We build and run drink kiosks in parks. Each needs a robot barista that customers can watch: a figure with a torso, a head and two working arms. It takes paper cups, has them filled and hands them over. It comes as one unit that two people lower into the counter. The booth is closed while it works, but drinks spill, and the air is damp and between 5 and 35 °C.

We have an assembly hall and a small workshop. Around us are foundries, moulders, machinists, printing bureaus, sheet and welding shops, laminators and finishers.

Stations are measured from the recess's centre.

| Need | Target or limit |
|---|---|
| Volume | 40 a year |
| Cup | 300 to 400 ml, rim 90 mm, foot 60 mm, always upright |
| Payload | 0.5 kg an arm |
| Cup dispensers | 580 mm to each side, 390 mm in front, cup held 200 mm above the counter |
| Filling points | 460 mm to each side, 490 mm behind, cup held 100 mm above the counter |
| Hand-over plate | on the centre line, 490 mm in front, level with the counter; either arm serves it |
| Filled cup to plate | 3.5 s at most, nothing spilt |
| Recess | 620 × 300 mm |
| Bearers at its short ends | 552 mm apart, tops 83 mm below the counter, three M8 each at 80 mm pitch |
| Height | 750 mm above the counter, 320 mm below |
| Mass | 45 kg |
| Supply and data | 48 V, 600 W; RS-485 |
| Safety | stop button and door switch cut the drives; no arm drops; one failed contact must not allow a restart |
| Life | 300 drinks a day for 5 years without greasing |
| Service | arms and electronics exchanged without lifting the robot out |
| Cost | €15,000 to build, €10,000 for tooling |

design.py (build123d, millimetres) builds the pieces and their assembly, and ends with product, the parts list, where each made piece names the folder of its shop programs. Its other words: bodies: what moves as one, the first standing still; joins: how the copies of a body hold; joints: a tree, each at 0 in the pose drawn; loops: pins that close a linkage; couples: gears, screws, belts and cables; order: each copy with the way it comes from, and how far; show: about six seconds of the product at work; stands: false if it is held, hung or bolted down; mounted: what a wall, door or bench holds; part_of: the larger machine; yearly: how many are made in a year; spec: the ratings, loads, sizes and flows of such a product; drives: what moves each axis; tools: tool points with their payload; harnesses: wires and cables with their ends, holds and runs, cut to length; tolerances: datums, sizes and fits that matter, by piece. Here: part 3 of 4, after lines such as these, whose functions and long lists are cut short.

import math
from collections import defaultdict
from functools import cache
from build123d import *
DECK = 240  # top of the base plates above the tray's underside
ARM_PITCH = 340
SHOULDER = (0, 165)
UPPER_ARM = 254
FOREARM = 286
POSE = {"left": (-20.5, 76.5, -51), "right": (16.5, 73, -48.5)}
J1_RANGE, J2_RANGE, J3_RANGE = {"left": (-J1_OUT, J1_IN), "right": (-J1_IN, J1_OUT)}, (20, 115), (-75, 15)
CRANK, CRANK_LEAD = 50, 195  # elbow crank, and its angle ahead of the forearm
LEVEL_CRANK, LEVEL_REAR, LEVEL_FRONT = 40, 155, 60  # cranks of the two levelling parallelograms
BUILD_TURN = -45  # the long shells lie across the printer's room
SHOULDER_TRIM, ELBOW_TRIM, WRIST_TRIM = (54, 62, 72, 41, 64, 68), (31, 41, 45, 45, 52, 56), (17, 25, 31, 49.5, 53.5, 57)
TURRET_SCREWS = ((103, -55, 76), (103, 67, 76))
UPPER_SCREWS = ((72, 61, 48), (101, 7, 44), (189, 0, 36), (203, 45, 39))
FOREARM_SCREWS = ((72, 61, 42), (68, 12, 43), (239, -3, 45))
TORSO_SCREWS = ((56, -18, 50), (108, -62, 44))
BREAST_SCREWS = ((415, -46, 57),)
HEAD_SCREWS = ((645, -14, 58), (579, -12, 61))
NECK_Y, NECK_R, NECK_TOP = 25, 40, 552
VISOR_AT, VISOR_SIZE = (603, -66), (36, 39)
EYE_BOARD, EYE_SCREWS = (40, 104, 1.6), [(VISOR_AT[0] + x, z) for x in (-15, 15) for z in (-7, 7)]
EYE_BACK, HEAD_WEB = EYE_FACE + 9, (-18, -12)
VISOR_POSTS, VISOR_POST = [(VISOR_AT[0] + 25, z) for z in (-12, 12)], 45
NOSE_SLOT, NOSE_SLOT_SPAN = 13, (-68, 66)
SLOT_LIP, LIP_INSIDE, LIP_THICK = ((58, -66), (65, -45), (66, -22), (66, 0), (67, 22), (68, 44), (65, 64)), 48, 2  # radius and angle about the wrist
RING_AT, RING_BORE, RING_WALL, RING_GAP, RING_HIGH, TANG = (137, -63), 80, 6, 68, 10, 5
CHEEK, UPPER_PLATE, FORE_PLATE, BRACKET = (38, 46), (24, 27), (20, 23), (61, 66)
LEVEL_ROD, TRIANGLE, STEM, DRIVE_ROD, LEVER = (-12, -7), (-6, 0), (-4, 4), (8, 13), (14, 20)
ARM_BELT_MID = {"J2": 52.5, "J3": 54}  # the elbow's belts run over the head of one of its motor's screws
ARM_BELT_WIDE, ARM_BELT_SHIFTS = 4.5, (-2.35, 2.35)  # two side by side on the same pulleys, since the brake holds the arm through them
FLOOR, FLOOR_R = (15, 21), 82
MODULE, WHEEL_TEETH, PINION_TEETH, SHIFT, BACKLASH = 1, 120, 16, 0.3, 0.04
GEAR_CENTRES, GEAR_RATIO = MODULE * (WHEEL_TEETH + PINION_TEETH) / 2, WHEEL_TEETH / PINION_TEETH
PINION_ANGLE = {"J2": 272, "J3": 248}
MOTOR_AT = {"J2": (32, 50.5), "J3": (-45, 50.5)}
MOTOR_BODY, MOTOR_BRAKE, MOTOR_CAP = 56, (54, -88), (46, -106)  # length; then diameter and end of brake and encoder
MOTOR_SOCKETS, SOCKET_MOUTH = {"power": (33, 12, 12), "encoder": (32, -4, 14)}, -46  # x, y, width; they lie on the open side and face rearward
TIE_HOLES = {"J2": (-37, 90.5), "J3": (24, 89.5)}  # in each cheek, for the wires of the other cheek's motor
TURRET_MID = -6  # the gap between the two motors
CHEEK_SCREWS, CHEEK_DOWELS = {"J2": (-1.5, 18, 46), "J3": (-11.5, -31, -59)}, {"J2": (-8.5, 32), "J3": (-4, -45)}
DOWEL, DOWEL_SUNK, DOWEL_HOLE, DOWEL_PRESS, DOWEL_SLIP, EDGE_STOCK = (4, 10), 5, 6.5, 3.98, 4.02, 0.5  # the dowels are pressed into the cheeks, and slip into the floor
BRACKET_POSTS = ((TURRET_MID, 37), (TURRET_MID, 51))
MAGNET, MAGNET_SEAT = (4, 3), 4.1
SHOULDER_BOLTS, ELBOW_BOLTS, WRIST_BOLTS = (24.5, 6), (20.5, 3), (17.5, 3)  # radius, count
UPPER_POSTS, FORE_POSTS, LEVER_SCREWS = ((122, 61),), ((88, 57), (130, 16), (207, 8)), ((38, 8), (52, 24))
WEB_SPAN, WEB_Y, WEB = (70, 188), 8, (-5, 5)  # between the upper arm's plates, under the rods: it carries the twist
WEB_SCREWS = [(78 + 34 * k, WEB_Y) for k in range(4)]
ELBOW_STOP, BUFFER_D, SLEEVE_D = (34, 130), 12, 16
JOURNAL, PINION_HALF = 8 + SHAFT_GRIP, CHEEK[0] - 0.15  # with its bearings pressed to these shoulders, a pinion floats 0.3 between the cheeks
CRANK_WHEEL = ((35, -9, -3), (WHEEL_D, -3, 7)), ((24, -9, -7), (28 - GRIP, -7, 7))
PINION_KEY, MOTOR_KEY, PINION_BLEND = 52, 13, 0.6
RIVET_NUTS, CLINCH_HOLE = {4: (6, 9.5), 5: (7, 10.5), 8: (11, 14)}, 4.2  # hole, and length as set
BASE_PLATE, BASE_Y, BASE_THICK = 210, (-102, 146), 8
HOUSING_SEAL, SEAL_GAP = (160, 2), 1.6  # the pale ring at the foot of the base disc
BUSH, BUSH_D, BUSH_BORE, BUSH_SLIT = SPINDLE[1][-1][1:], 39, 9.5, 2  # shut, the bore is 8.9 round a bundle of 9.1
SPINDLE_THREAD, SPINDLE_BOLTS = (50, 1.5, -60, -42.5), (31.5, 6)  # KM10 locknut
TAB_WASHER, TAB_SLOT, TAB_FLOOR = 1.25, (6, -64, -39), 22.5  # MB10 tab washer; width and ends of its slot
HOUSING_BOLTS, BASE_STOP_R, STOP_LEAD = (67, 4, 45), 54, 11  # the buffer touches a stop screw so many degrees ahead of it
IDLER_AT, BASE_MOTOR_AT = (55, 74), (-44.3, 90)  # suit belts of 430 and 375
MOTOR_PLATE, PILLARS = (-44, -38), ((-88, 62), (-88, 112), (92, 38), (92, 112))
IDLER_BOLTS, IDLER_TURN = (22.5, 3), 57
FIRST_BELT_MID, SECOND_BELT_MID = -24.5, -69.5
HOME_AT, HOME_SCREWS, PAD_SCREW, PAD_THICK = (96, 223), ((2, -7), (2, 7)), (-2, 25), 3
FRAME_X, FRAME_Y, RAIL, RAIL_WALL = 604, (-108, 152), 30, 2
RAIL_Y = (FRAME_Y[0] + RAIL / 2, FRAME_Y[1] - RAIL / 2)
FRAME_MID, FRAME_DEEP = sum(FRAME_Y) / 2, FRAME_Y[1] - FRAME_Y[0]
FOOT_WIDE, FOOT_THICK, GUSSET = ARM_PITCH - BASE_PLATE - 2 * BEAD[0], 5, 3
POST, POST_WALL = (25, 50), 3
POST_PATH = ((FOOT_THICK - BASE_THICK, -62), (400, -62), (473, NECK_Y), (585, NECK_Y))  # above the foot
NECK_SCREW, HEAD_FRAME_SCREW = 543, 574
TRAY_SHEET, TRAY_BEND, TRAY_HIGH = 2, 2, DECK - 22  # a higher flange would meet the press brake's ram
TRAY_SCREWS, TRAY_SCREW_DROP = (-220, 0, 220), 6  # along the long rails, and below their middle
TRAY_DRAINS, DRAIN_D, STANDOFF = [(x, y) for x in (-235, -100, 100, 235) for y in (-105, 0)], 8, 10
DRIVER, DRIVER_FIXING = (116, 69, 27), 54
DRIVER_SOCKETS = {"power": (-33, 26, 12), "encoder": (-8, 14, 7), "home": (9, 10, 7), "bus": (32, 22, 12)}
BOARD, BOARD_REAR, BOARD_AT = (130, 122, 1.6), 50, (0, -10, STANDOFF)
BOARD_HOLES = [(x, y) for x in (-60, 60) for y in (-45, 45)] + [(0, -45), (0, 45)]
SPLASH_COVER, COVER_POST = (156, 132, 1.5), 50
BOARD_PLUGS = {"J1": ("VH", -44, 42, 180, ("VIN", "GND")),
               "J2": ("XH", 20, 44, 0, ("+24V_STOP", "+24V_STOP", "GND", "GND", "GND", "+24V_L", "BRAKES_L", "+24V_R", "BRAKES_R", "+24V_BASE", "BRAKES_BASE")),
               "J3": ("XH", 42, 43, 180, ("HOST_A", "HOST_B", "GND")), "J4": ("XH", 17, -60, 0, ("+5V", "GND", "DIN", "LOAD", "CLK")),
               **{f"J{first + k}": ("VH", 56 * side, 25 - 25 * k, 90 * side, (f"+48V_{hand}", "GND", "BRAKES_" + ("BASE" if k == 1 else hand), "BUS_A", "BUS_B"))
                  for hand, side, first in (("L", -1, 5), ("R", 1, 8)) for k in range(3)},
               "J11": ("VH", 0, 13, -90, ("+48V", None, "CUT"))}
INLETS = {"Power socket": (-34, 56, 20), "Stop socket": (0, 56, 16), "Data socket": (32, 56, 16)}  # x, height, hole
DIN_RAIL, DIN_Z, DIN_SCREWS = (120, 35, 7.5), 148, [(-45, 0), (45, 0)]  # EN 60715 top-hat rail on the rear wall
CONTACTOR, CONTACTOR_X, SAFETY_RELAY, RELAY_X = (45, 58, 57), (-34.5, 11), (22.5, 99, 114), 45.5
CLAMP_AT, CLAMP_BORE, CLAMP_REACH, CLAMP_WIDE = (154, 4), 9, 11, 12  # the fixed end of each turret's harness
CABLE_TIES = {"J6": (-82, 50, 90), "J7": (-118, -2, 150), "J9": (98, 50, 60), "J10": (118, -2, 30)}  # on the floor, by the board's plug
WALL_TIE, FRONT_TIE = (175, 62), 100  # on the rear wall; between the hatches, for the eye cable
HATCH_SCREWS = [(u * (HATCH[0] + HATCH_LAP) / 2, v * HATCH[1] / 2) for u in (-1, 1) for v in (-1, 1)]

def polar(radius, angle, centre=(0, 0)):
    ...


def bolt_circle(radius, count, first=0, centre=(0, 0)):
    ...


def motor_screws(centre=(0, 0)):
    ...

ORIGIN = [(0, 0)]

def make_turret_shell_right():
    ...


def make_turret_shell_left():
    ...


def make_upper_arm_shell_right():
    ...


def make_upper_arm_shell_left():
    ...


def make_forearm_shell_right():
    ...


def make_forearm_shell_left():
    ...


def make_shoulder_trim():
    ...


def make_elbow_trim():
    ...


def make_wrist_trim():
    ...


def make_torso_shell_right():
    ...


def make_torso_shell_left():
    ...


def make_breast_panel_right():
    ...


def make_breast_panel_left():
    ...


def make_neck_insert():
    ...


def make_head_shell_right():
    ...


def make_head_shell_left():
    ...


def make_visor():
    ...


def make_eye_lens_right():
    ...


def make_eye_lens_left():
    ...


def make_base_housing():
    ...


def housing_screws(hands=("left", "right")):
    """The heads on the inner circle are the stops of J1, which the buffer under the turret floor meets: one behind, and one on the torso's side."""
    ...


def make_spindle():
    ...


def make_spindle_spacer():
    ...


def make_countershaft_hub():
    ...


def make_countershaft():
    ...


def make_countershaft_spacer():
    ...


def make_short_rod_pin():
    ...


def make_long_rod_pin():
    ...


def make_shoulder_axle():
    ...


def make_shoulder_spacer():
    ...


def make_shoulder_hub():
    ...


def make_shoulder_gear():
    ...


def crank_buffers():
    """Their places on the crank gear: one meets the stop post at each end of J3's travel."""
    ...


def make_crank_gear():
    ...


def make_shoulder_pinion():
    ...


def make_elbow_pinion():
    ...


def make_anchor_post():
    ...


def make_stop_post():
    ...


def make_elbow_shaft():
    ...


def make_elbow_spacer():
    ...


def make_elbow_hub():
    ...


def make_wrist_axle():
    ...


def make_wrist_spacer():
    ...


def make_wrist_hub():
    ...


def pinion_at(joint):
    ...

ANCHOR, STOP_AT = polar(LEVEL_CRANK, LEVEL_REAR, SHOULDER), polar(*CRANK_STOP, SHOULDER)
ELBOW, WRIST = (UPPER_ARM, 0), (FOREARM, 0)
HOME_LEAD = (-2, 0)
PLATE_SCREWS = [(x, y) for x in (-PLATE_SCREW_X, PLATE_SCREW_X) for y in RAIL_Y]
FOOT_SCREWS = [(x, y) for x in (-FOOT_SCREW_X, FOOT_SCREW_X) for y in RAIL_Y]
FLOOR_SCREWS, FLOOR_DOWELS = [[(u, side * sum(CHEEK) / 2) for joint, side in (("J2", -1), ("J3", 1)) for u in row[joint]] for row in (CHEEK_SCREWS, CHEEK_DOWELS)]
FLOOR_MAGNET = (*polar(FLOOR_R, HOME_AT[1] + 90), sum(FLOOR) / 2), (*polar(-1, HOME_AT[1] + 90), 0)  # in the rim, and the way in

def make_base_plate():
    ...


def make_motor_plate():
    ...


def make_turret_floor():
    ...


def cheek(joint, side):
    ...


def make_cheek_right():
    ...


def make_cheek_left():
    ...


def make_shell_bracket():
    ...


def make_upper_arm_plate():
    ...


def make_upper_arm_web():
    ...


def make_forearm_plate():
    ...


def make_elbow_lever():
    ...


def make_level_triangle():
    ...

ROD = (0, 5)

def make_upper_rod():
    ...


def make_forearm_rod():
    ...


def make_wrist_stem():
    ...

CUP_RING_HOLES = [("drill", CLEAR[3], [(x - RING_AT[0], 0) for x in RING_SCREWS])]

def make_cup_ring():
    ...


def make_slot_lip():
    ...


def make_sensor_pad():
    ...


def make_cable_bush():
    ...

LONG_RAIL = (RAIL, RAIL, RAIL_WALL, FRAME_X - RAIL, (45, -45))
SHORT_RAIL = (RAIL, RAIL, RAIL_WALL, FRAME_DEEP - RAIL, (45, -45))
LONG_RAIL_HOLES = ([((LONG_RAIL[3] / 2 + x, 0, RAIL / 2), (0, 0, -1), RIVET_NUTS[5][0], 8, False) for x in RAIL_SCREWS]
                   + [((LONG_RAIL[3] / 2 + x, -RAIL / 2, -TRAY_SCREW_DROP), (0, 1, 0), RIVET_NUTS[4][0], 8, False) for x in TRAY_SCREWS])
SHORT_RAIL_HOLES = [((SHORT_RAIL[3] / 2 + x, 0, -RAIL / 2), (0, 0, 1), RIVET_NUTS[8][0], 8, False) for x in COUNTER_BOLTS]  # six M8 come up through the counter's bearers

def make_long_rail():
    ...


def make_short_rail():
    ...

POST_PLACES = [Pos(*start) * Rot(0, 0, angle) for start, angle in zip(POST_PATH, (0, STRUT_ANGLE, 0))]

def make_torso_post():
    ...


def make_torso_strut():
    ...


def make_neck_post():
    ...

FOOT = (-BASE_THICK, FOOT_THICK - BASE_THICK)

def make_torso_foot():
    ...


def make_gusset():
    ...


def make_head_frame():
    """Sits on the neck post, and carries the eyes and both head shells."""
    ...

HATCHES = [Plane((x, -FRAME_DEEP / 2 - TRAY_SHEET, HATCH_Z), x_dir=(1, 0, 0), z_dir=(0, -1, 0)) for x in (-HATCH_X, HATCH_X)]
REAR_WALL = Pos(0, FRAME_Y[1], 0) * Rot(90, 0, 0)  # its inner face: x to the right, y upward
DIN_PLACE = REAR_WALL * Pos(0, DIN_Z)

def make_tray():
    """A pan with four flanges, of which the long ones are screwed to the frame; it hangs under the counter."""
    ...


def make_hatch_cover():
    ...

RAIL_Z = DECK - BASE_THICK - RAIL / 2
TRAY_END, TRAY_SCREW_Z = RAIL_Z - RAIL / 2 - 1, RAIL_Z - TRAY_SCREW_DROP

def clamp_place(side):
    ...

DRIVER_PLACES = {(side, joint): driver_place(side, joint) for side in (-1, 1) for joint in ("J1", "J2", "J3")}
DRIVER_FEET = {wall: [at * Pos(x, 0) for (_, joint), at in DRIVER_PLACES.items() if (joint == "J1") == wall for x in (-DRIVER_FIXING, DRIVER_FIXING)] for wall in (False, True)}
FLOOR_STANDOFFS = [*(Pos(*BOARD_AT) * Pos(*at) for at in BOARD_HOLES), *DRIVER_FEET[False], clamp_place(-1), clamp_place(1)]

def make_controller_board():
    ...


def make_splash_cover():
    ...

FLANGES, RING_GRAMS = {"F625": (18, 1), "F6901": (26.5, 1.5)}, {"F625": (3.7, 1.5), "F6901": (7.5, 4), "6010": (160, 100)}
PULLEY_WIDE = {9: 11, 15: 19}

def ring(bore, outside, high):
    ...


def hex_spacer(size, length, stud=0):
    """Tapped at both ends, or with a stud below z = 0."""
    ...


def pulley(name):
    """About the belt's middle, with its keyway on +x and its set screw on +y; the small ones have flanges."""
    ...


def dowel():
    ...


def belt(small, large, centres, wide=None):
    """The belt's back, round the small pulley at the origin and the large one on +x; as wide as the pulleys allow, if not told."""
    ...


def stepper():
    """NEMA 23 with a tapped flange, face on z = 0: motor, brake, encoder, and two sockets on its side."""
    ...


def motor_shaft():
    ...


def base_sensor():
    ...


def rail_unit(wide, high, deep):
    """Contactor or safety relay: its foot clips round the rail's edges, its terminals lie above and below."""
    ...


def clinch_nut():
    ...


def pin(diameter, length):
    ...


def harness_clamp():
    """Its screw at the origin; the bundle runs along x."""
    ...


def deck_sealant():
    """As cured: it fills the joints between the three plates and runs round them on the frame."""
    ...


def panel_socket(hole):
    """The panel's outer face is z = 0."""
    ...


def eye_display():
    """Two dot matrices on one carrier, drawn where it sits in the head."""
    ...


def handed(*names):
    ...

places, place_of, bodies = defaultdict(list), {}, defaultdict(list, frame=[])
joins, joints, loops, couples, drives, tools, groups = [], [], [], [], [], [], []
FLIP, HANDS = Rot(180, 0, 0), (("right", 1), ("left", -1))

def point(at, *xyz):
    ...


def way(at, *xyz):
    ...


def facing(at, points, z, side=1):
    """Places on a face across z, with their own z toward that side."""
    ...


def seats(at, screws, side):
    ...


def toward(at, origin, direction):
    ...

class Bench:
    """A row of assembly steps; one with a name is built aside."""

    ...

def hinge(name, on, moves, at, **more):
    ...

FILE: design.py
class Arm:
    """One palletizer arm on its base plate. Both arms are the same, not mirrored."""

    def __init__(self, hand):
        self.hand, self.side = hand, 1 if hand == "right" else -1
        yaw, self.lean, self.pitch = POSE[hand]
        self.base = Pos(self.side * ARM_PITCH / 2, 0, DECK)
        self.floor = self.base * Rot(0, 0, yaw - 90)
        self.turret = self.floor * Rot(90, 0, 0)
        self.shoulder = self.turret * Pos(*SHOULDER)  # shoulder, elbow and wrist lie level
        self.elbow = self.shoulder * Pos(*polar(UPPER_ARM, self.lean))
        self.wrist = self.elbow * Pos(*polar(FOREARM, self.pitch))
        self.upper, self.fore = self.shoulder * Rot(0, 0, self.lean), self.elbow * Rot(0, 0, self.pitch)
        self.across, self.motor, self.gear, self.cheek = way(self.turret), {}, {}, {}
        self.set_joints(yaw)
        self.unit = self.build_base(self.build_turret())

    def __call__(self, name):
        return f"{self.hand} {name}"

    def set_joints(self, yaw):
        n, crank = self, Pos(*polar(CRANK, self.pitch + CRANK_LEAD), sum(DRIVE_ROD) / 2)
        rear, front = [Pos(*polar(LEVEL_CRANK, angle), sum(LEVEL_ROD) / 2) for angle in (LEVEL_REAR, LEVEL_FRONT)]
        hinge(n("J1"), "frame", n("turret"), self.floor, range=[v - yaw for v in J1_RANGE[self.hand]])
        hinge(n("J2"), n("turret"), n("upper arm"), self.shoulder, range=[v - self.lean for v in J2_RANGE], after={n("J3"): -32 - self.pitch})
        hinge(n("J3"), n("turret"), n("crank"), self.shoulder, range=[v - self.pitch for v in J3_RANGE], after={n("J2"): 66 - self.lean})
        hinge(n("elbow"), n("upper arm"), n("forearm"), self.elbow)
        hinge(n("wrist"), n("forearm"), n("cup holder"), self.wrist)
        hinge(n("triangle pivot"), n("forearm"), n("triangle"), self.elbow)
        for rod, on, start, to, end in (("drive rod", "crank", self.shoulder * crank, "forearm", self.elbow * crank),
                                        ("rear level rod", "turret", self.shoulder * rear, "triangle", self.elbow * rear),
                                        ("front level rod", "triangle", self.elbow * front, "cup holder", self.wrist * front)):
            hinge(n(rod + " pin"), n(on), n(rod), start)
            loops.append({"between": [n(rod), n(to)], "at": point(end), "axis": self.across})

    def rod(self, piece, body, at, length, pins, flanges=(1, -1)):
        bench = Bench(self(body + " unit"), self(body))
        rod, sunk = bench.fit(piece, at), FLANGES["F625"][1]
        for x, pin, side in zip((0, length), pins, flanges):
            bench.bearing("F625", facing(at, [(x, 0)], ROD[side < 0] + side * sunk, side)[0], rod, self(pin))
        return bench

    def build_levelling(self):
        """Cup holder, triangle and the two rods that keep them level."""
        n, back = self, way(self.turret, 0, 0, -1)
        rear, front = polar(LEVEL_CRANK, LEVEL_REAR), polar(LEVEL_CRANK, LEVEL_FRONT)
        holder = Bench(n("cup holder unit"), n("cup holder"))
        stem = holder.fit("Wrist stem", self.wrist)
        holder.fit("Long rod pin", facing(self.wrist, [front], STEM[1], -1), -1, join=(stem, "press"))
        hub = holder.fit("Wrist hub", self.wrist)
        holder.screws("ISO4762", 3, 12, facing(self.wrist, bolt_circle(*WRIST_BOLTS), 9))
        for at in facing(self.wrist, ORIGIN, 7, -1) + facing(self.wrist, ORIGIN, 0, -1):
            holder.bearing("608", at, hub, n("forearm"))
        bench = Bench(n("levelling unit"), n("triangle"))
        triangle = bench.fit("Level triangle", self.elbow)
        bench.bearing("F6901", self.elbow * Pos(0, 0, TRIANGLE[1] - FLANGES["F6901"][1]) * FLIP, triangle, n("forearm"))
        bench.fit("Short rod pin", facing(self.elbow, [rear, front], TRIANGLE[1], -1), -1, join=(triangle, "press"))
        bench.mount(self.rod("Upper rod", "rear level rod", self.shoulder * Pos(*rear, LEVEL_ROD[0]) * Rot(0, 0, self.lean), UPPER_ARM, ("turret", "triangle")), back, 20)
        bench.mount(self.rod("Forearm rod", "front level rod", self.elbow * Pos(*front, LEVEL_ROD[0]) * Rot(0, 0, self.pitch), FOREARM, ("triangle", "cup holder"), (-1, -1)), back, 20)
        bench.pin_screws(self.elbow, [rear, front], LEVEL_ROD, -1)
        bench.mount(holder, self.across, 20)
        bench.pin_screws(self.wrist, [front], LEVEL_ROD, -1, n("cup holder"))
        return bench

    def build_upper_side(self, side):
        """A side plate with its hubs; the right one carries the shoulder gear."""
        n, turned_out = self, self.upper * (FLIP if side < 0 else Location())
        bench = Bench(n("driven side" if side > 0 else "idle side"), n("upper arm"))
        bench.fit("Upper arm plate", self.upper * Pos(0, 0, 0 if side > 0 else -sum(UPPER_PLATE)))
        hub = bench.fit("Shoulder gear" if side > 0 else "Shoulder hub", turned_out)
        bench.screws("ISO7380", 4, 10, facing(turned_out, bolt_circle(*SHOULDER_BOLTS), UPPER_PLATE[0], -1))
        bench.bearing("6002", turned_out * Pos(0, 0, 28), hub, n("turret"))
        elbow_hub = bench.fit("Elbow hub", turned_out * Pos(*ELBOW))
        bench.screws("ISO4762", 3, 8, facing(turned_out, bolt_circle(*ELBOW_BOLTS, 0, ELBOW), 32))
        bench.bearing("6001", turned_out * Pos(*ELBOW, 32) * FLIP, elbow_hub, n("forearm"))
        if side > 0:
            self.gear["J2"] = hub
        else:
            stop = self.upper * Pos(*polar(*ELBOW_STOP, ELBOW))
            bench.buffer(stop * Pos(0, 0, -UPPER_PLATE[0]), 10, stop * Pos(0, 0, -UPPER_PLATE[1]) * FLIP)
            bench.fit("Upper arm web", self.upper * Pos(0, WEB_Y) * Rot(90, 0, 0), (0, 1, 0))
            bench.fit("Upper arm standoff", facing(self.upper, UPPER_POSTS, -UPPER_PLATE[0]))
            bench.screws("ISO7380", 4, 10, facing(self.upper, [*WEB_SCREWS, *UPPER_POSTS], -UPPER_PLATE[1], -1))
        return bench

    def build_links(self, bench):
        """Stacked on the left cheek, layer by layer."""
        n, crank = self, polar(CRANK, self.pitch + CRANK_LEAD)
        bench.washer("Shim", 15, 21, 1, self.shoulder * Pos(0, 0, -CHEEK[0]))
        bench.mount(self.build_upper_side(-1), self.across, 40)
        bench.fit("Shoulder axle", self.shoulder, travel=40)
        bench.washer("Shim", 12, 18, 1, self.elbow * Pos(0, 0, -UPPER_PLATE[0]), n("forearm"))
        side = Bench(n("forearm side"), n("forearm"))
        side.fit("Forearm plate", self.fore * Pos(0, 0, -sum(FORE_PLATE)))
        side.fit("Forearm standoff", facing(self.fore, FORE_POSTS, -FORE_PLATE[0]))
        side.screws("ISO7380", 4, 10, facing(self.fore, FORE_POSTS, -FORE_PLATE[1], -1))
        side.fit("Elbow shaft", self.fore)
        side.fit("Wrist axle", self.fore * Pos(*WRIST))
        bench.mount(side, self.across, 60)
        bench.mount(self.build_levelling(), self.across, 70)
        bench.pin_screws(self.turret, [ANCHOR], LEVEL_ROD, 1)
        wheel = Bench(n("crank unit"), n("crank"))
        self.gear["J3"] = wheel.fit("Crank gear", self.shoulder * Rot(0, 0, self.pitch + CRANK_LEAD))
        for z in (-7, 0):
            wheel.bearing("6902", self.shoulder * Pos(0, 0, z), self.gear["J3"], n("turret"))
        wheel.fit("Long rod pin", self.shoulder * Pos(*crank, max(CRANK_WHEEL[0])[1]), -1, join=(self.gear["J3"], "press"))
        for at in facing(place_of[self.gear["J3"]], crank_buffers(), max(CRANK_WHEEL[0])[1], -1):
            wheel.buffer(at, 8)
        bench.mount(wheel, self.across, 60)
        bench.fit("Shoulder spacer", self.shoulder, travel=45)
        bench.fit("Elbow spacer", self.elbow, travel=40, body=n("forearm"))
        bench.washer("Shim", 12, 18, 1, self.elbow * Pos(0, 0, LEVER[0] - 1), n("forearm"), 25)  # chosen to fit
        bench.fit("Wrist spacer", self.wrist, body=n("forearm"))
        lever = Bench(n("lever unit"), n("forearm"))
        eye = lever.fit("Elbow lever", self.fore)
        lever.fit("Short rod pin", facing(self.elbow, [crank], LEVER[1], -1), -1, join=(eye, "press"))
        lever.mount(self.rod("Upper rod", "drive rod", self.shoulder * Pos(*crank, DRIVE_ROD[0]) * Rot(0, 0, self.lean), UPPER_ARM, ("crank", "forearm")), way(self.turret, 0, 0, -1), 20)
        lever.pin_screws(self.elbow, [crank], DRIVE_ROD, -1)
        bench.mount(lever, self.across, 45)
        bench.pin_screws(self.shoulder, [crank], DRIVE_ROD, 1, n("crank"))
        bench.fit("Forearm plate", self.fore, body=n("forearm"))
        bench.screws("ISO7380", 4, 10, facing(self.fore, [*FORE_POSTS, *LEVER_SCREWS], FORE_PLATE[1]), n("forearm"))
        bench.washer("Shim", 12, 18, 1, self.elbow * Pos(0, 0, FORE_PLATE[1]), n("forearm"))
        bench.mount(self.build_upper_side(1), self.across, 40)
        bench.screws("ISO7380", 4, 10, facing(self.upper, [*WEB_SCREWS, *UPPER_POSTS], UPPER_PLATE[1]), n("upper arm"))

    def fit_cheek(self, bench, piece, joint, side):
        cheek = self.cheek[joint] = bench.fit(piece, self.turret)
        bench.fit("Dowel", [toward(self.turret, (u, FLOOR[1] + DOWEL_SUNK, side * sum(CHEEK) / 2), (0, -1, 0)) for u in CHEEK_DOWELS[joint]], join=(cheek, "press"))

    def fit_motor(self, bench, joint, at, lane, pulley_name, belt_mid, **how):
        """Its screws stand in slots, with their heads on the belt's side. Gives the pulley on its shaft."""
        unit, rotor = Bench(self(joint + " motor unit"), bench.body), self(joint + " rotor")
        self.motor[joint] = [unit.copy("Motor", at), unit.copy("Motor rotor", at, rotor)]
        unit.step(self.motor[joint])
        small = unit.pulley(pulley_name, at * Pos(0, 0, belt_mid - lane[0]), 1, rotor, at * Pos(0, 0, MOTOR_KEY))
        bench.mount(unit, way(at, 0, 0, -1), 40, **how)
        bench.screws("ISO 7380-2", 4, 16, facing(at, motor_screws(), lane[1] - lane[0]))
        hinge(self(joint + " motor"), bench.body, rotor, at)
        return small

    def build_turret(self):
        n, bench, closing = self, Bench(self("turret unit"), self("turret")), Bench(self("closing cheek"), self("turret"))
        self.fit_cheek(bench, "Cheek left", "J3", -1)
        self.fit_cheek(closing, "Cheek right", "J2", 1)
        post = bench.fit("Anchor post", self.turret * Pos(*ANCHOR))
        bench.fit("Stop post", self.turret * Pos(*STOP_AT))
        bench.screws("ISO4762", 5, 16, facing(self.turret, [ANCHOR, STOP_AT], -CHEEK[1], -1))
        bench.fit("Stop sleeve", self.turret * Pos(*ANCHOR, -30), travel=30, join=(post, "glue"))
        self.build_links(bench)
        shafts = {}
        for joint, name, wheel, key, moves in (("J2", "Shoulder", self.lean, 30, [(1, -30, 0)]),
                                               ("J3", "Elbow", self.pitch + CRANK_LEAD, 200, [(-1.5, -3.5, 0), (0, 0, 10), (-28, -10, 0)])):
            tooth, line = 360 / PINION_TEETH, PINION_ANGLE[joint]
            turn = key + (line + 180 + tooth / 2 - GEAR_RATIO * (wheel - line) - key) % tooth  # a gap faces the gear's tooth
            shafts[joint] = self.turret * Pos(*pinion_at(joint)) * Rot(0, 0, turn) * (FLIP if joint == "J3" else Location())
            unit = Bench(n(joint + " pinion unit"), n(joint + " pinion"))  # its bearings are pressed on by their inner rings, and slide into the cheeks
            pinion = unit.fit(name + " pinion", shafts[joint])
            for side in (-1, 1):
                unit.bearing("608", facing(shafts[joint], ORIGIN, side * PINION_HALF, side)[0], pinion, n("turret"), on_shaft=True)
            bench.mount(unit, path=[way(self.turret, *move) for move in ((0, 0, 13), *moves)])
            hinge(n(joint + " pinion shaft"), n("turret"), n(joint + " pinion"), self.turret * Pos(*pinion_at(joint)))
            couples.append({"follows": n(joint + " pinion shaft"), "drive": n(joint), "ratio": -GEAR_RATIO, "between": [pinion, self.gear[joint]]})  # greased
        bench.washer("Shim", 15, 21, 1, self.shoulder * Pos(0, 0, CHEEK[0] - 1))
        bench.mount(closing, self.across, 30)
        for side in (1, -1):
            for at, z, size, length, washer, body in ((self.shoulder, CHEEK[1], 6, 12, (6.4, 18, 1.6), "turret"), (self.elbow, 32, 5, 12, (5.3, 15, 1.2), "forearm"),
                                                      (self.wrist, FORE_PLATE[1], 4, 10, (4.3, 12, 1), "forearm")):
                bench.end_screw(size, length, washer, facing(at, ORIGIN, side * z, side)[0], n(body))
        floor = Bench(n("spindle unit"), n("turret"))
        self.spindle = floor.fit("Spindle", self.floor)
        disc = floor.fit("Turret floor", self.floor)
        floor.screws("ISO10642", 4, 12, facing(self.floor, bolt_circle(*SPINDLE_BOLTS), FLOOR[1] - 0.12))
        stop = self.floor * Pos(BASE_STOP_R, 0, FLOOR[0]) * FLIP
        floor.washer("Distance ring", 5, 8, 2, stop)
        floor.buffer(stop * Pos(0, 0, 2), 8)
        floor.fit("Home magnet", toward(self.floor, *FLOOR_MAGNET), -1, join=(disc, "glue"))
        self.bush = floor.fit("Cable bush", self.floor, join=(self.spindle, "press"))
        bench.mount(floor, [0, 0, -1], 20)
        bench.screws("ISO10642", 4, 12, facing(self.floor, FLOOR_SCREWS, FLOOR[0] + 0.12, -1))
        # A planetary gearbox in line with motor and brake is longer than the turret is wide, so each drive is a pair of belts and a spur pair
        for joint, name, side in (("J2", "Shoulder", 1), ("J3", "Elbow", -1)):
            at = self.turret * Pos(*MOTOR_AT[joint], side * CHEEK[0]) * Rot(0, 90 - 90 * side, 0)
            small = self.fit_motor(bench, joint, at, CHEEK, "Arm motor pulley", ARM_BELT_MID[joint], path=[way(at, 0, 0, -22), way(at, 90, 0, 0)])
            large = bench.pulley(name + " pulley", shafts[joint] * Pos(0, 0, ARM_BELT_MID[joint]), 1, n(joint + " pinion"), shafts[joint] * Pos(0, 0, PINION_KEY))
            for shift in ARM_BELT_SHIFTS:
                band = bench.belt(name + " belt", self.turret, small, large, n("turret"), shift)
                couples.append({"follows": n(joint + " motor"), "drive": n(joint + " pinion shaft"), "between": [small, large], "belt": band})
        self.wired_after = band
        return bench

    def build_base(self, turret):
        n, base, idler = self, self.base, self.base * Pos(*IDLER_AT)
        drive = Bench(n("base drive"))
        drive.fit("Motor plate", base)
        hub = drive.fit("Countershaft hub", idler * Rot(0, 0, IDLER_TURN), -1)
        drive.screws("ISO4762", 4, 12, facing(idler, bolt_circle(*IDLER_BOLTS, IDLER_TURN), -49, -1))
        drive.bearing("6001", idler * Pos(0, 0, -51) * FLIP, hub, n("countershaft"))
        drive.fit("Countershaft", idler, -1, 50, body=n("countershaft"))
        drive.fit("Countershaft spacer", idler, travel=40, body=n("countershaft"))
        drive.bearing("6001", idler * Pos(0, 0, -43), hub, n("countershaft"))
        drive.washer("Shim", 12, 18, 1, idler * Pos(0, 0, -35), n("countershaft"), 25)
        first = drive.pulley("Countershaft pulley large", idler * Pos(0, 0, FIRST_BELT_MID), 1, n("countershaft"))
        second = drive.pulley("Countershaft pulley small", idler * Pos(0, 0, SECOND_BELT_MID), -1, n("countershaft"))
        for z, side in ((FIRST_BELT_MID, 1), (SECOND_BELT_MID, -1)):
            drive.end_screw(5, 12, (5.3, 15, 1.2), facing(idler, ORIGIN, z + side * PULLEY_WIDE[15] / 2, side)[0], n("countershaft"))
        small = self.fit_motor(drive, "J1", base * Pos(*BASE_MOTOR_AT, MOTOR_PLATE[0]), MOTOR_PLATE, "Base motor pulley", FIRST_BELT_MID)
        first_belt = drive.belt("First base belt", base, small, first, "frame")
        bench = Bench(n("arm unit"))
        self.plate = bench.fit("Base plate", base)
        disc = Bench(n("housing unit"))
        housing = disc.fit("Base housing", base)
        disc.fit("Housing seal", base * Pos(0, 0, SEAL_GAP / 2), -1, 50)
        bench.mount(disc, [0, 0, 1], 50)
        bench.screws("ISO4762", 5, 16, facing(base, housing_screws([self.hand]), 7))
        bench.bearing("6010", base * Pos(0, 0, -27) * FLIP, housing, n("turret"))
        bench.fit("Spindle spacer", self.floor, travel=45, body=n("turret"))
        bench.bearing("6010", base * Pos(0, 0, -9), housing, n("turret"))
        bench.fit("Motor pillar", facing(base, PILLARS, -BASE_THICK, -1))
        bench.screws("ISO4762", 5, 16, facing(base, PILLARS, 0))
        pad = base * Rot(0, 0, HOME_AT[1]) * Pos(HOME_AT[0], 0)
        bench.fit("Sensor pad", pad)
        bench.screws("ISO4762", 3, 8, facing(pad, [PAD_SCREW], PAD_THICK))
        self.sensor = bench.fit("Base home sensor", pad * Pos(0, 0, PAD_THICK))  # bedded in sealant, with its pad
        bench.screws("ISO4762", 3, 20, facing(pad, HOME_SCREWS, PAD_THICK + 11))
        self.base_tie = bench.fit("Tie mount", base * Pos(-76, -28, -BASE_THICK) * Rot(180, 0, 90), join=(self.plate, "glue"))
        bench.mount(turret, [0, 0, 1], 105)
        bench.fit("Tab washer", self.floor * Pos(0, 0, -43), -1, 45, body=n("turret"))
        bench.fit("Locknut", self.floor * Pos(0, 0, -43 - TAB_WASHER), -1, 45, body=n("turret"))
        bench.mount(drive, path=[[0, 0, -3], [0, 0, -75]])
        bench.screws("ISO 7380-2", 5, 12, facing(base, PILLARS, MOTOR_PLATE[0], -1))
        large = bench.pulley("Spindle pulley", self.floor * Pos(0, 0, SECOND_BELT_MID), -1, n("turret"))
        second_belt = bench.belt("Second base belt", base, second, large, "frame")
        hinge(n("J1 countershaft"), "frame", n("countershaft"), idler * Pos(0, 0, sum(MOTOR_PLATE) / 2))
        couples.extend([{"follows": n("J1 countershaft"), "drive": n("J1"), "between": [second, large], "belt": second_belt},
                        {"follows": n("J1 motor"), "drive": n("J1 countershaft"), "between": [small, first], "belt": first_belt}])
        # 1.2 N m through 20:1, 30:1 and 20:1. J1 is geared for the arm's inertia, and its driver's current is set down to these torques.
        for joint, rated, peak, speed in (("J1", 8, 11, 90), ("J2", 20, 32, 60), ("J3", 10, 21, 60)):
            drives.append({"joint": n(joint), "by": self.motor[joint], "rated": rated, "peak": peak, "speed": speed, "brake": True})
        return bench

    def close_shells(self, bench):
        n = self
        for name, at, body, screws, lengths, trims in (
                ("Upper arm shell", self.upper, "upper arm", UPPER_SCREWS, (25, 20, 12, 16), [("Shoulder trim", (0, 0), SHOULDER_TRIM)]),
                ("Forearm shell", self.fore, "forearm", FOREARM_SCREWS, (25, 25, 25), [("Elbow trim", (0, 0), ELBOW_TRIM), ("Wrist trim", WRIST, WRIST_TRIM)]),
                ("Turret shell", self.turret * Rot(0, 0, 90), "turret", TURRET_SCREWS, (16, 16), [])):
            for hand, side in HANDS:
                if body == "turret":
                    bench.fit("Bracket standoff", facing(self.turret, BRACKET_POSTS, side * CHEEK[1], side), body=n(body))
                    bench.fit("Shell bracket", self.turret * Pos(0, 0, 0 if side > 0 else -sum(BRACKET)), side, body=n(body))
                    bench.screws("ISO7380", 4, 10, facing(self.turret, BRACKET_POSTS, side * BRACKET[1], side), n(body))
                    bench.fit(f"{name} {hand}", at, side, 75, body=n(body))
                else:
                    half = Bench(n(f"{name.lower()} {hand}"), n(body))
                    shell = half.fit(f"{name} {hand}", at * Rot(0, 0, -BUILD_TURN))
                    for piece, centre, trim in trims:
                        half.fit(piece, facing(at, [centre], side * trim[4], side), join=(shell, "glue"))
                    if body == "forearm":
                        half.fit("Slot lip", at * Pos(*WRIST, side * (NOSE_SLOT - LIP_THICK) / 2), -side, join=(shell, "glue"))
                    bench.mount(half, way(at, 0, 0, side), 75)
                for length in sorted(set(lengths)):
                    bench.screws("ISO7045", 3, length, seats(at, [seat for seat, own in zip(screws, lengths) if own == length], side), n(body))
        self.ring = self.wrist * Pos(*RING_AT) * Rot(-90, 0, 0)
        holder = bench.fit("Cup ring", self.ring, (1, 0, 0), body=n("cup holder"))
        bench.screws("ISO7045", 3, 12, facing(self.ring, CUP_RING_HOLES[0][2], 0), n("cup holder"))
        tools.append({"on": holder, "at": point(self.ring), "payload_kg": 0.5})


HATCH_PLACES = [Pos(0, FRAME_MID, 0) * hatch.location for hatch in HATCHES]


def build_chassis(bench):
    """Tray, electrics and frame; gives the drivers and the tie mounts."""
    tray = bench.fit("Tray", Pos(0, FRAME_MID, 0))
    for hatch in HATCH_PLACES:
        bench.fit("Clinch nut", facing(hatch, HATCH_SCREWS, -TRAY_SHEET, -1), join=(tray, "press"))
    board = Pos(*BOARD_AT)
    bench.fit("Clinch nut", facing(DIN_PLACE, DIN_SCREWS, -TRAY_SHEET, -1), join=(tray, "press"))
    for row in (FLOOR_STANDOFFS, DRIVER_FEET[True]):
        bench.fit("Clinch standoff", [at * Pos(0, 0, -STANDOFF) for at in row], -1, join=(tray, "press"))
    bench.fit("Controller board", board)
    bench.screws("ISO7045", 3, 6, facing(board, BOARD_HOLES[4:], BOARD[2]))
    bench.fit("Cover standoff", facing(board, BOARD_HOLES[:4], BOARD[2]))
    for name, (x, z, hole) in INLETS.items():
        at = toward(Location(), (x, FRAME_Y[1] + TRAY_SHEET, z), (0, 1, 0))
        bench.fit(name, at)
        bench.fit(f"Panel nut M{hole}", at * Pos(0, 0, -TRAY_SHEET) * FLIP)
    drivers = {}
    for wall, feet in DRIVER_FEET.items():
        spots = {axis: at for axis, at in DRIVER_PLACES.items() if (axis[1] == "J1") == wall}
        drivers.update(zip(spots, bench.fit("Motor driver", list(spots.values()), path=[[0, -16, 3], [0, 0, DECK]])))
        bench.screws("ISO7380", 3, 8, [at * Pos(0, 0, 3) for at in feet])
    rail = bench.fit("Top-hat rail", DIN_PLACE)
    bench.screws("ISO 7380-2", 3, 6, facing(DIN_PLACE, DIN_SCREWS, 1))
    for name, x in (*(("Contactor", x) for x in CONTACTOR_X), ("Safety relay", RELAY_X)):
        bench.fit(name, DIN_PLACE * Pos(x, 0), join=(rail, "snap"))
    spots = {ref: Pos(x, y, TRAY_SHEET) * Rot(0, 0, turn) for ref, (x, y, turn) in CABLE_TIES.items()}
    ties = {"wall": bench.fit("Tie mount", REAR_WALL * Pos(*WALL_TIE), join=(tray, "glue"))}
    ties.update(zip(spots, bench.fit("Tie mount", list(spots.values()), join=(tray, "glue"))))
    ties["J4"] = bench.fit("Tie mount", Pos(0, FRAME_Y[0], FRONT_TIE) * Rot(-90, 0, 90), travel=10, join=(tray, "glue"))
    roof = board * Pos(0, 0, BOARD[2] + COVER_POST)
    bench.fit("Splash cover", roof, path=[[0, -13, 5], [0, 0, DECK]])
    bench.screws("ISO7045", 3, 6, facing(roof, BOARD_HOLES[:4], SPLASH_COVER[2]))
    frame, level = Bench("welded frame"), Pos(0, FRAME_MID, RAIL_Z)
    rails = [frame.fit(name, level * Rot(0, 0, turn) * Pos(-own[3] / 2, -other[3] / 2), (0, -1, 0), 40)
             for turn, (name, own, other) in zip((0, 90, 180, 270), (("Long rail", LONG_RAIL, SHORT_RAIL), ("Short rail", SHORT_RAIL, LONG_RAIL)) * 2)]
    joins.extend([rails[k - 1], rails[k], "weld"] for k in range(4))  # MIG, ground flush on top
    for rail, drillings in zip(rails, (LONG_RAIL_HOLES, SHORT_RAIL_HOLES) * 2):
        for size, (hole, _) in RIVET_NUTS.items():
            nuts = [toward(place_of[rail], at, along) * FLIP for at, along, diameter, *_ in drillings if diameter == hole]
            if nuts:
                frame.fit(f"Rivet nut M{size}", nuts, join=(rail, "crimp"))
    bench.mount(frame, [0, 0, 1], 40)
    for y, side in zip(FRAME_Y, (-1, 1)):
        bench.screws("ISO7380", 4, 12, [toward(Location(), (x, y + side * TRAY_SHEET, TRAY_SCREW_Z), (0, side, 0)) for x in TRAY_SCREWS])
    return drivers, ties


TORSO = Plane((0, 0, DECK), x_dir=(0, 0, 1), z_dir=(-1, 0, 0)).location


def build_head():
    bench, face = Bench("head"), Bench("face")
    bench.fit("Head frame", TORSO)
    bench.fit("Eye display", TORSO, (0, -1, 0))
    bench.screws("TAPPING", 2.9, 13, [toward(TORSO, (x, EYE_BACK - EYE_BOARD[2], z), (0, -1, 0)) for x, z in EYE_SCREWS])
    visor = face.fit("Visor", TORSO)
    for name in handed("Eye lens"):
        face.fit(name, TORSO, (0, -1, 0), join=(visor, "glue"))
    bench.mount(face, way(TORSO, 0, -1, 0), 60)
    bench.screws("TAPPING", 2.9, 13, [toward(TORSO, (x, HEAD_WEB[1], z), (0, 1, 0)) for x, z in VISOR_POSTS])
    for hand, side in HANDS:
        bench.fit(f"Head shell {hand}", TORSO, side, 80)
        bench.screws("TAPPING", 2.9, 13, seats(TORSO, HEAD_SCREWS, side))
    return bench


def build_torso(bench):
    deck, up = Pos(0, 0, DECK), (1, 0, 0)
    post = Bench("welded post")
    parts = [post.fit("Torso foot", deck)]
    for name, at in zip(("Torso post", "Torso strut", "Neck post"), POST_PLACES):
        parts.append(post.fit(name, TORSO * at, up, join=(parts[-1], "weld")))  # MIG
    for z, side in ((POST[1] / 2, 1), (-POST[1] / 2 - GUSSET, -1)):
        joins.append([post.fit("Gusset", TORSO * Pos(0, 0, z), side, join=(parts[1], "weld")), parts[0], "weld"])
    bench.mount(post, [0, 0, 1], 30)
    bench.screws("ISO7380", 5, 16, facing(deck, FOOT_SCREWS, FOOT[1]))
    bench.fit("Neck insert", TORSO, up, 100)
    bench.screws("ISO7380", 3, 8, toward(TORSO, (NECK_SCREW, NECK_Y + POST[0] / 2 + 4, 0), (0, 1, 0)), path=[[0, 36, 0], [0, 0, 60]])
    bench.mount(build_head(), [0, 0, 1], 70)
    bench.screws("ISO7380", 3, 8, toward(TORSO, (HEAD_FRAME_SCREW, NECK_Y + POST[0] / 2 + 4, 0), (0, 1, 0)), clear=95)
    for hand, side in HANDS:
        half = Bench(f"torso half {hand}")
        shell = half.fit(f"Torso shell {hand}", TORSO)
        half.fit(f"Breast panel {hand}", TORSO, (0.3, 0, side), join=(shell, "glue"))
        bench.mount(half, way(TORSO, 0, 0, side), 80)
        bench.screws("DIN 967", 3, 25, seats(TORSO, TORSO_SCREWS, side))
        bench.screws("DIN 967", 3, 35, seats(TORSO, BREAST_SCREWS, side))


line = Bench()
DRIVERS, TRAY_TIES = build_chassis(line)
build_torso(line)
ARMS = [Arm(hand) for hand in POSE]
for arm in ARMS:
    arm.close_shells(arm.unit)
    line.mount(arm.unit, path=[[0, 0, 150], [arm.side * 200, 0, 0]])
    for y, out in zip(RAIL_Y, (-400, 100)):
        line.screws("ISO4762", 5, 20, facing(arm.base, [at for at in PLATE_SCREWS if at[1] == y], 0), path=[[0, 0, 24], [0, out, 0]])
    arm.clamp = line.fit("Harness clamp", clamp_place(arm.side), path=[[0, 0, 60], [0, -140, 0]])
    line.screws("ISO7380", 3, 8, clamp_place(arm.side) * Pos(0, 0, 1.6), path=[[0, 0, 60], [0, -140, 0]])
bead = line.fit("Deck sealant", Pos(0, 0, DECK - BASE_THICK), in_place="poured")  # cut and laid anew when an arm is changed
joins.extend([bead, copy, "glue"] for copy in ("Torso foot-1", *(arm.plate for arm in ARMS)))
line.fit("Tray sealant", [Pos(0, y, TRAY_HIGH) * Rot(0, 0, turn) for y, turn in zip(FRAME_Y, (180, 0))], join=("Tray-1", "glue"), in_place="poured")
for hatch in HATCH_PLACES:
    line.fit("Hatch cover", hatch)
    line.screws("ISO7045", 3, 6, facing(hatch, HATCH_SCREWS, TRAY_SHEET))


# ================================================================ wiring
# 48 V, 8 A of the kiosk's 600 W supply: power socket, board J1 (10 A fuse), J11, both contactors in series, then for each arm a 5 A fuse, an inrush limiter,
#   1000 uF and a suppressor that conducts from 57 V, plugs J5 to J10, six drivers of 80 V.
# 24 V, 0.4 A from each of the converters U1, U2 and U7: J2, a path of the safety relay, then by way of the drivers two brakes: a turret's, or both bases' with their sensors.
# 24 V, 0.4 A from converter U6: the safety relay and, through its first path, the contactors' coils.
# 5 V, 0.6 A from converter U3: microcontroller module, both RS-485 lines, and the eyes (J4, eye cable). Each driver makes its encoder's 5 V.
# Each motor (3 A a phase) has its own driver, which switches its brake and reads its absolute encoder over a screened cable: J1 by the base harness,
#   J2 and J3 by the turret harness. No axis is homed; the base sensor checks the count of J1 whenever the arm passes straight ahead.
# The kiosk's stop button and door switch open both channels of the safety relay (stop socket). It cuts all six brakes at once and drops the contactors;
#   the motors hold on the capacitors while the brakes close. The reset button works only through both contactors' mirror contacts, so a welded one bars the restart.
# Nobody can reach an arm while the door is shut. A reset waits a minute, until the limiters are cold.
# The kiosk's computer gives its orders over RS-485 (data socket, board J3). Nothing in an arm above its turret needs a wire.
POWER = [*((net, f"AWG20 flex {colour}", 3) for net, colour in (("A+", "black"), ("A-", "green"), ("B+", "red"), ("B-", "blue"))),
         *((net, f"AWG26 flex {colour}", 0.15) for net, colour in (("BRAKE+", "orange"), ("BRAKE-", "white")))]
ENCODER = [("E5V", "red", 0.1), ("E0V", "black", 0.1), ("DATA+", "yellow", 0.02), ("DATA-", "green", 0.02), ("SCREEN", "screen", 0)]
SENSOR = [(net, f"AWG28 flex {colour}", 0.02) for net, colour in (("S24V", "brown"), ("S0V", "blue"), ("HOME", "black"))]


def socket(copy, by, at, out, row=(1, 0, 0), **more):
    """An end of a harness, given in its piece's coordinates."""
    place = place_of[copy]
    return {"on": copy, "by": by, "at": point(place, *at), "out": way(place, *out), "row": way(place, *row), **more}


def driver_socket(copy, name, **more):
    by = {"power": "pluggable 3.81 6", "encoder": "JST PA 5", "home": "JST PA 3", "bus": "pluggable 3.81 5"}[name]
    return socket(copy, by, (DRIVER_SOCKETS[name][0], -DRIVER[1] / 2 - 2, DRIVER[2] / 2), (0, -1, 0), keyed="numbered", **more)


def board_plug(ref):
    return {"board": "Controller board-1", "ref": ref, "keyed": "numbered"}


def tie(mount, bundle, **more):
    return {"tie": mount, "at": point(place_of[mount], 0, 0, 6 + bundle / 2), "along": way(place_of[mount], 1, 0, 0), **more}


def sensor_plug(arm, back, **more):
    """One half of the pair on the base sensor's lead, beside its tie."""
    # The pair hangs by that tie, and isn't fixed to the plate
    return {"on": arm.plate, "by": "JST SM 3", "at": point(arm.base, -76, 10, -11.5), "out": [0, back, 0], "row": [1, 0, 0], **more}


def axis_wiring(arm, axes, **fitting):
    """Ends, wires and encoder cables from the motors of these axes to their drivers."""
    ends, wires, cables = {}, [], []
    for joint in axes:
        for name, by in (("power", "Micro-Fit 2x3"), ("encoder", "JST PA 5")):
            ends[f"{joint} {name}"] = socket(arm.motor[joint][0], by, (*MOTOR_SOCKETS[name][:2], SOCKET_MOUTH), (0, 0, -1), (0, 1, 0), keyed="numbered")
            ends[f"{joint} driver {name}"] = driver_socket(DRIVERS[arm.side, joint], name, after="@" + arm.unit.name, **fitting)
        wires += [[f"{arm.hand}_{joint}_{net}", f"{joint} power.{pin}", f"{joint} driver power.{pin}", size, amps] for pin, (net, size, amps) in enumerate(POWER, 1)]
        cables.append({"kind": "2x2x0.08 twisted pair screened robot cable", "d": 3.8, "from": f"{joint} encoder", "to": f"{joint} driver encoder",
                       "cores": [[f"{arm.hand}_{joint}_{net}", str(pin), str(pin), colour, amps] for pin, (net, colour, amps) in enumerate(ENCODER, 1)]})
    return {"ends": ends, "wires": wires, "cables": cables}


def turret_harness(arm):
    """From the bush in the top of the spindle its wires hang side by side, unbound, and swing in a slack loop to a screwed clamp on the tray's floor.

    They are laid at the middle of J1's range and twist 96 degrees each way: 280 degrees a metre, or 480 if the 200 mm along the axis took it all.
    The encoder cables bear 530, the single wires 1900. The drivers' plugs go on after threading.
    """
    under = lambda x, y, z: point(arm.base, x, y, z - DECK)
    holds = {"bush": {"by": arm.bush, "at": point(arm.turret, TURRET_MID, sum(BUSH) / 2, 0), "along": [0, 0, 1]},
             "clamp": {"by": arm.clamp, "at": point(place_of[arm.clamp], 0, -CLAMP_REACH, CLAMP_BORE / 2 + 2), "along": [0, 1, 0], "after": arm.clamp}}
    runs = [["bush", 340, under(0, 0, 160), under(-5 * arm.side, -40, 85), under(-12 * arm.side, -58, 45), "clamp"]]
    for joint, other, side in (("J2", "J3", -1), ("J3", "J2", 1)):
        at, (power, encoder) = place_of[arm.motor[joint][0]], (135, 120) if side != arm.side else (85, 100)
        holds[joint + " tie"] = {"tie": arm.cheek[other], "at": point(arm.turret, *polar(8, -90, TIE_HOLES[other]), side * (CHEEK[0] - 3.3)), "along": way(at, 1, 0, 0)}
        runs += [[f"{joint} power", 62, f"{joint} tie"], [f"{joint} encoder", 78, f"{joint} tie", 102, "bush"],
                 {"via": ["clamp", power, f"{joint} driver power"], "cover": "twisted"}, ["clamp", encoder, f"{joint} driver encoder"]]
    # It goes into the bush before that is pressed in; "after" names the step at which it is plugged and tied
    return {"name": arm("turret harness"), "after": arm.wired_after, **axis_wiring(arm, ("J2", "J3"), fitted_in_place=True), "holds": holds, "runs": runs}


def encoder_tie(arm, bundle, angle, above):
    """A tie round the base motor's encoder."""
    motor = arm.motor["J1"][0]
    return {"tie": {"tie": motor, "at": point(place_of[motor], *polar((MOTOR_CAP[0] + bundle) / 2, angle), MOTOR_CAP[1] + above), "along": [0, 0, 1]}}


def base_harness(arm):
    return {"name": arm("base harness"), "after": "@" + arm("base drive"), **axis_wiring(arm, ("J1",)), "holds": encoder_tie(arm, 9, 0, 4),
            "runs": [["J1 power", 53, "tie"], ["J1 encoder", 56, "tie", 125, point(arm.base, -10, 95, 64 - DECK), "J1 driver encoder"],
                     {"via": ["tie", 100, point(arm.base, -16, 96, 72 - DECK), "J1 driver power"], "cover": "twisted"}]}


def sensor_cable(arm):
    return {"name": arm("sensor cable"), "after": "@" + arm("base drive"), "holds": encoder_tie(arm, 3, -100, 9),
            "ends": {"plug": sensor_plug(arm, 1), "driver": driver_socket(DRIVERS[arm.side, "J1"], "home", after="@" + arm.unit.name)},
            "runs": [{"via": ["plug", 150, point(arm.base, -77, 38, -37), point(arm.base, -68, 52, -80), "tie", 150, "driver"], "cover": "sleeve"}],
            "wires": [[f"{arm.hand}_J1_{net}", f"plug.{pin}", f"driver.{pin}", size, amps] for pin, (net, size, amps) in enumerate(SENSOR, 1)]}

def sensor_lead(arm):
    return {"name": arm("sensor lead"), "after": arm.base_tie,
            "ends": {"sensor": socket(arm.sensor, "lead", (*HOME_LEAD, 0), (0, 0, -1), (0, 1, 0), pitch=0.9),
                     "plug": sensor_plug(arm, -1, mates=arm("sensor cable.plug"), fitted_in_place=True)},
            "holds": {"plate": tie(arm.base_tie, 2.5)},
            "runs": [{"via": ["sensor", 55, point(arm.base, -71, -56, -19), "plate", 28, "plug"], "cover": "sleeve"}],
            "wires": [[f"{arm.hand}_J1_{net}", f"sensor.{pin}", f"plug.{pin}", size, amps] for pin, (net, size, amps) in enumerate(SENSOR, 1)]}


def driver_cable(ref, side, joint, *run):
    sizes = (("AWG20 red", 1.5), ("AWG20 black", 1.7), ("AWG22 orange", 0.2), ("AWG22 yellow", 0.05), ("AWG22 green", 0.05))
    return {"name": f"driver cable {ref}", "after": TRAY_TIES["J4"], "ends": {"board": board_plug(ref), "driver": driver_socket(DRIVERS[side, joint], "bus")},
            "holds": {name: tie(TRAY_TIES[name], 5) for name in run[1::2]},
            "runs": [{"via": ["board", *run, "driver"], "cover": "twisted"}],
            "wires": [[net, f"board.{pin}", f"driver.{pin}", *size] for pin, (net, size) in enumerate(zip(BOARD_PLUGS[ref][-1], sizes), 1)]}


def solder_cups(name, radius, count):
    cups = {str(pin): point(place_of[name + "-1"], *at, -14) for pin, at in enumerate(bolt_circle(radius, count), 1)}
    return socket(name + "-1", "solder", (0, 0, -14), (0, 0, -1), pins=cups)


def inlet_harness(name, radius, ref, length, sizes):
    """From a socket's solder cups to a plug of the board."""
    return {"name": name + " harness", "after": TRAY_TIES["J4"], "ends": {"socket": solder_cups(name, radius, len(sizes)), ref: board_plug(ref)},
            "runs": [{"via": ["socket", length, ref], "cover": "twisted"}],
            "wires": [[net, f"socket.{pin}", f"{ref}.{pin}", *size] for pin, (net, size) in enumerate(zip(BOARD_PLUGS[ref][-1], sizes), 1)]}


def stop_harness():
    """The relay's blocks: channels S11, S12, S21, S22; supply A1, A2, S33, S34; feeds 13 to 43; outputs 14 to 44.

    A contactor's terminals, above and below: main pole, mirror contact, coil.
    """
    ends = {"socket": solder_cups("Stop socket", 3, 6), "J2": board_plug("J2"), "J11": board_plug("J11")}
    for name, side, deep in (("channels", 1, 92), ("supply", 1, 68), ("feeds", -1, 92), ("outputs", -1, 68)):
        ends[name] = socket("Safety relay-1", "ferrule", (0, side * SAFETY_RELAY[1] / 2, deep), (0, side, 0), pitch=5)
    for k in (1, 2):
        for name, side in (("top", 1), ("foot", -1)):
            ends[f"K{k} {name}"] = socket(f"Contactor-{k}", "ferrule", (0, side * CONTACTOR[1] / 2, 44), (0, side, 0), pitch=9)
    signal = lambda net, start, end, colour, amps=0.05: [net, start, end, f"AWG22 {colour}", amps]
    return {"name": "stop harness", "after": TRAY_TIES["J4"], "ends": ends,
            "holds": {"low": {"at": [12, 72, 72], "along": [0, 0, 1]}, "high": {"at": [20, 78, 200], "along": [0, 0, 1]}},
            "runs": [{"via": ["low", 135, "high"], "cover": "ties"},
                     *([end, length, "low"] for end, length in (("socket", 80), ("J2", 75), ("J11", 100), ("feeds", 50), ("outputs", 50), ("K1 foot", 85), ("K2 foot", 65))),
                     *(["high", length, end] for end, length in (("channels", 50), ("supply", 45), ("K1 top", 80), ("K2 top", 55)))],
            "wires": [["+48V", "J11.1", "K1 foot.1", "AWG16 red", 7], ["LINK", "K1 top.1", "K2 top.1", "AWG16 red", 7], ["CUT", "K2 foot.1", "J11.3", "AWG16 orange", 7],
                      *(signal(net, f"socket.{pin}", f"channels.{pin}", colour) for pin, (net, colour) in enumerate((("S11", "white"), ("S12", "brown"), ("S21", "green"), ("S22", "yellow")), 1)),
                      signal("S33", "supply.3", "socket.5", "grey"), signal("RESET", "socket.6", "K1 foot.2", "pink"),
                      signal("MIRROR", "K1 top.2", "K2 top.2", "pink"), signal("S34", "K2 foot.2", "supply.4", "violet"),
                      signal("+24V_STOP", "J2.1", "supply.1", "red", 0.1), signal("+24V_STOP", "J2.2", "feeds.1", "red", 0.25),
                      signal("COILS", "outputs.1", "K1 top.3", "blue", 0.25), signal("COILS", "K1 top.3", "K2 top.3", "blue", 0.13),  # in a twin ferrule
                      *(signal("GND", f"J2.{pin}", end, "black", 0.13) for pin, end in ((3, "supply.2"), (4, "K1 foot.3"), (5, "K2 foot.3"))),
                      *(wire for path, (rail, colour) in enumerate((("L", "white"), ("R", "grey"), ("BASE", "violet")), 2)
                        for wire in (signal(f"+24V_{rail}", f"J2.{2 * path + 2}", f"feeds.{path}", "orange", 0.35),
                                     signal(f"BRAKES_{rail}", f"outputs.{path}", f"J2.{2 * path + 3}", colour, 0.35)))]}


def eye_cable():
    """Up the inside of the torso's post."""
    post = [point(TORSO, x, y, 0) for x, y in ((-40, POST_PATH[0][1]), *POST_PATH)]
    return {"name": "eye cable", "after": "Eye display-1",
            "ends": {"board": {**board_plug("J4"), "after": "@head"},
                     "eyes": socket("Eye display-1", "JST XH 5", (VISOR_AT[0], EYE_BACK + 7, 0), (0, 1, 0), (0, 0, 1))},
            "holds": {"tray": tie(TRAY_TIES["J4"], 4, after="@head")},
            "runs": [{"via": ["board", 100, "tray", 880, *post, "eyes"], "cover": "sleeve"}],
            "wires": [[net, f"board.{pin}", f"eyes.{pin}", f"AWG26 {colour}", 0.2 if pin < 3 else 0.01]
                      for pin, (net, colour) in enumerate(zip(BOARD_PLUGS["J4"][-1], ("red", "black", "yellow", "green", "white")), 1)]}


harnesses = [
    *(harness(arm) for arm in ARMS for harness in (turret_harness, base_harness, sensor_cable, sensor_lead)),
    *(driver_cable(*cable) for cable in (("J5", -1, "J2", 80), ("J6", -1, "J1", 90, "J6", 145), ("J7", -1, "J3", 95, "J7", 105),
                                         ("J8", 1, "J2", 120), ("J9", 1, "J1", 95, "J9", 148, "wall", 100), ("J10", 1, "J3", 95, "J10", 150))),
    inlet_harness("Power socket", 5, "J1", 135, [("AWG16 red", 8), ("AWG16 black", 8)]),
    inlet_harness("Data socket", 2.5, "J3", 135, [(f"AWG24 {colour}", 0.05) for colour in ("yellow", "green", "black")]),
    stop_harness(),
    eye_cable(),
]


def copies(piece, shape):
    return [at * shape for at in places[piece]]


if __name__ == "__main__":
    assembly = Compound(children=[
        *copies("Tray", make_tray()),  # Tray
        *copies("Controller board", make_controller_board()),  # Controller board
        *copies("Long rail", make_long_rail()),  # Long rail
        *copies("Short rail", make_short_rail()),  # Short rail
        *copies("Torso foot", make_torso_foot()),  # Torso foot
        *copies("Torso post", make_torso_post()),  # Torso post
        *copies("Torso strut", make_torso_strut()),  # Torso strut
        *copies("Neck post", make_neck_post()),  # Neck post
        *copies("Gusset", make_gusset()),  # Gusset
        *copies("Neck insert", make_neck_insert()),  # Neck insert
        *copies("Head frame", make_head_frame()),  # Head frame
        *copies("Visor", make_visor()),  # Visor
        *copies("Eye lens right", make_eye_lens_right()),  # Eye lens right
        *copies("Eye lens left", make_eye_lens_left()),  # Eye lens left
        *copies("Head shell right", make_head_shell_right()),  # Head shell right
        *copies("Head shell left", make_head_shell_left()),  # Head shell left
        *copies("Torso shell right", make_torso_shell_right()),  # Torso shell right
        *copies("Breast panel right", make_breast_panel_right()),  # Breast panel right
        *copies("Torso shell left", make_torso_shell_left()),  # Torso shell left
        *copies("Breast panel left", make_breast_panel_left()),  # Breast panel left
        *copies("Cheek left", make_cheek_left()),  # Cheek left
        *copies("Cheek right", make_cheek_right()),  # Cheek right
        *copies("Anchor post", make_anchor_post()),  # Anchor post
        *copies("Stop post", make_stop_post()),  # Stop post
        *copies("Upper arm plate", make_upper_arm_plate()),  # Upper arm plate
        *copies("Shoulder hub", make_shoulder_hub()),  # Shoulder hub
        *copies("Elbow hub", make_elbow_hub()),  # Elbow hub
        *copies("Shoulder axle", make_shoulder_axle()),  # Shoulder axle
        *copies("Forearm plate", make_forearm_plate()),  # Forearm plate
        *copies("Elbow shaft", make_elbow_shaft()),  # Elbow shaft
        *copies("Wrist axle", make_wrist_axle()),  # Wrist axle
        *copies("Wrist stem", make_wrist_stem()),  # Wrist stem
        *copies("Wrist hub", make_wrist_hub()),  # Wrist hub
        *copies("Level triangle", make_level_triangle()),  # Level triangle
        *copies("Upper rod", make_upper_rod()),  # Upper rod
        *copies("Forearm rod", make_forearm_rod()),  # Forearm rod
        *copies("Crank gear", make_crank_gear()),  # Crank gear
        *copies("Shoulder spacer", make_shoulder_spacer()),  # Shoulder spacer
        *copies("Elbow spacer", make_elbow_spacer()),  # Elbow spacer
        *copies("Wrist spacer", make_wrist_spacer()),  # Wrist spacer
        *copies("Elbow lever", make_elbow_lever()),  # Elbow lever
        *copies("Shoulder gear", make_shoulder_gear()),  # Shoulder gear
        *copies("Shoulder pinion", make_shoulder_pinion()),  # Shoulder pinion
        *copies("Elbow pinion", make_elbow_pinion()),  # Elbow pinion
        *copies("Spindle", make_spindle()),  # Spindle
        *copies("Turret floor", make_turret_floor()),  # Turret floor
        *copies("Cable bush", make_cable_bush()),  # Cable bush
        *copies("Motor plate", make_motor_plate()),  # Motor plate
        *copies("Countershaft hub", make_countershaft_hub()),  # Countershaft hub
        *copies("Countershaft", make_countershaft()),  # Countershaft
        *copies("Base plate", make_base_plate()),  # Base plate
        *copies("Base housing", make_base_housing()),  # Base housing
        *copies("Spindle spacer", make_spindle_spacer()),  # Spindle spacer
        *copies("Sensor pad", make_sensor_pad()),  # Sensor pad
        *copies("Upper arm shell right", make_upper_arm_shell_right()),  # Upper arm shell right
        *copies("Shoulder trim", make_shoulder_trim()),  # Shoulder trim
        *copies("Upper arm shell left", make_upper_arm_shell_left()),  # Upper arm shell left
        *copies("Forearm shell right", make_forearm_shell_right()),  # Forearm shell right
        *copies("Elbow trim", make_elbow_trim()),  # Elbow trim
        *copies("Wrist trim", make_wrist_trim()),  # Wrist trim
        *copies("Slot lip", make_slot_lip()),  # Slot lip
        *copies("Forearm shell left", make_forearm_shell_left()),  # Forearm shell left
        *copies("Shell bracket", make_shell_bracket()),  # Shell bracket
        *copies("Turret shell right", make_turret_shell_right()),  # Turret shell right
        *copies("Turret shell left", make_turret_shell_left()),  # Turret shell left
        *copies("Cup ring", make_cup_ring()),  # Cup ring
        *copies("Hatch cover", make_hatch_cover()),  # Hatch cover
        *copies("Upper arm web", make_upper_arm_web()),  # Upper arm web
        *copies("Short rod pin", make_short_rod_pin()),  # Short rod pin
        *copies("Long rod pin", make_long_rod_pin()),  # Long rod pin
        *copies("Countershaft spacer", make_countershaft_spacer()),  # Countershaft spacer
        *copies("Splash cover", make_splash_cover()),  # Splash cover
        *copies("Motor", stepper()),  # Motor
        *copies("Motor rotor", motor_shaft()),  # Motor rotor
        *copies("Arm motor pulley", pulley("Arm motor pulley")),  # Arm motor pulley
        *copies("Base home sensor", base_sensor()),  # Base home sensor
        *copies("Base motor pulley", pulley("Base motor pulley")),  # Base motor pulley
        *copies("Bracket standoff", hex_spacer(4, BRACKET[0] - CHEEK[1], 6)),  # Bracket standoff
        *copies("Clinch nut", clinch_nut()),  # Clinch nut
        *copies("Clinch standoff", ring(3, CLINCH_HOLE, STANDOFF)),  # Clinch standoff
        *copies("Contactor", rail_unit(*CONTACTOR)),  # Contactor
        *copies("Cover standoff", hex_spacer(3, COVER_POST, 6)),  # Cover standoff
        *copies("Countershaft pulley large", pulley("Countershaft pulley large")),  # Countershaft pulley large
        *copies("Countershaft pulley small", pulley("Countershaft pulley small")),  # Countershaft pulley small
        *copies("Data socket", panel_socket(16)),  # Data socket
        *copies("Deck sealant", deck_sealant()),  # Deck sealant
        *copies("Dowel", dowel()),  # Dowel
        *copies("Elbow belt", belt("Arm motor pulley", "Elbow pulley", math.dist(MOTOR_AT["J3"], pinion_at("J3")), ARM_BELT_WIDE)),  # Elbow belt
        *copies("Elbow pulley", pulley("Elbow pulley")),  # Elbow pulley
        *copies("Eye display", eye_display()),  # Eye display
        *copies("First base belt", belt("Base motor pulley", "Countershaft pulley large", math.dist(BASE_MOTOR_AT, IDLER_AT))),  # First base belt
        *copies("Forearm standoff", hex_spacer(4, 2 * FORE_PLATE[0])),  # Forearm standoff
        *copies("Home magnet", pin(*MAGNET)),  # Home magnet
        *copies("Harness clamp", harness_clamp()),  # Harness clamp
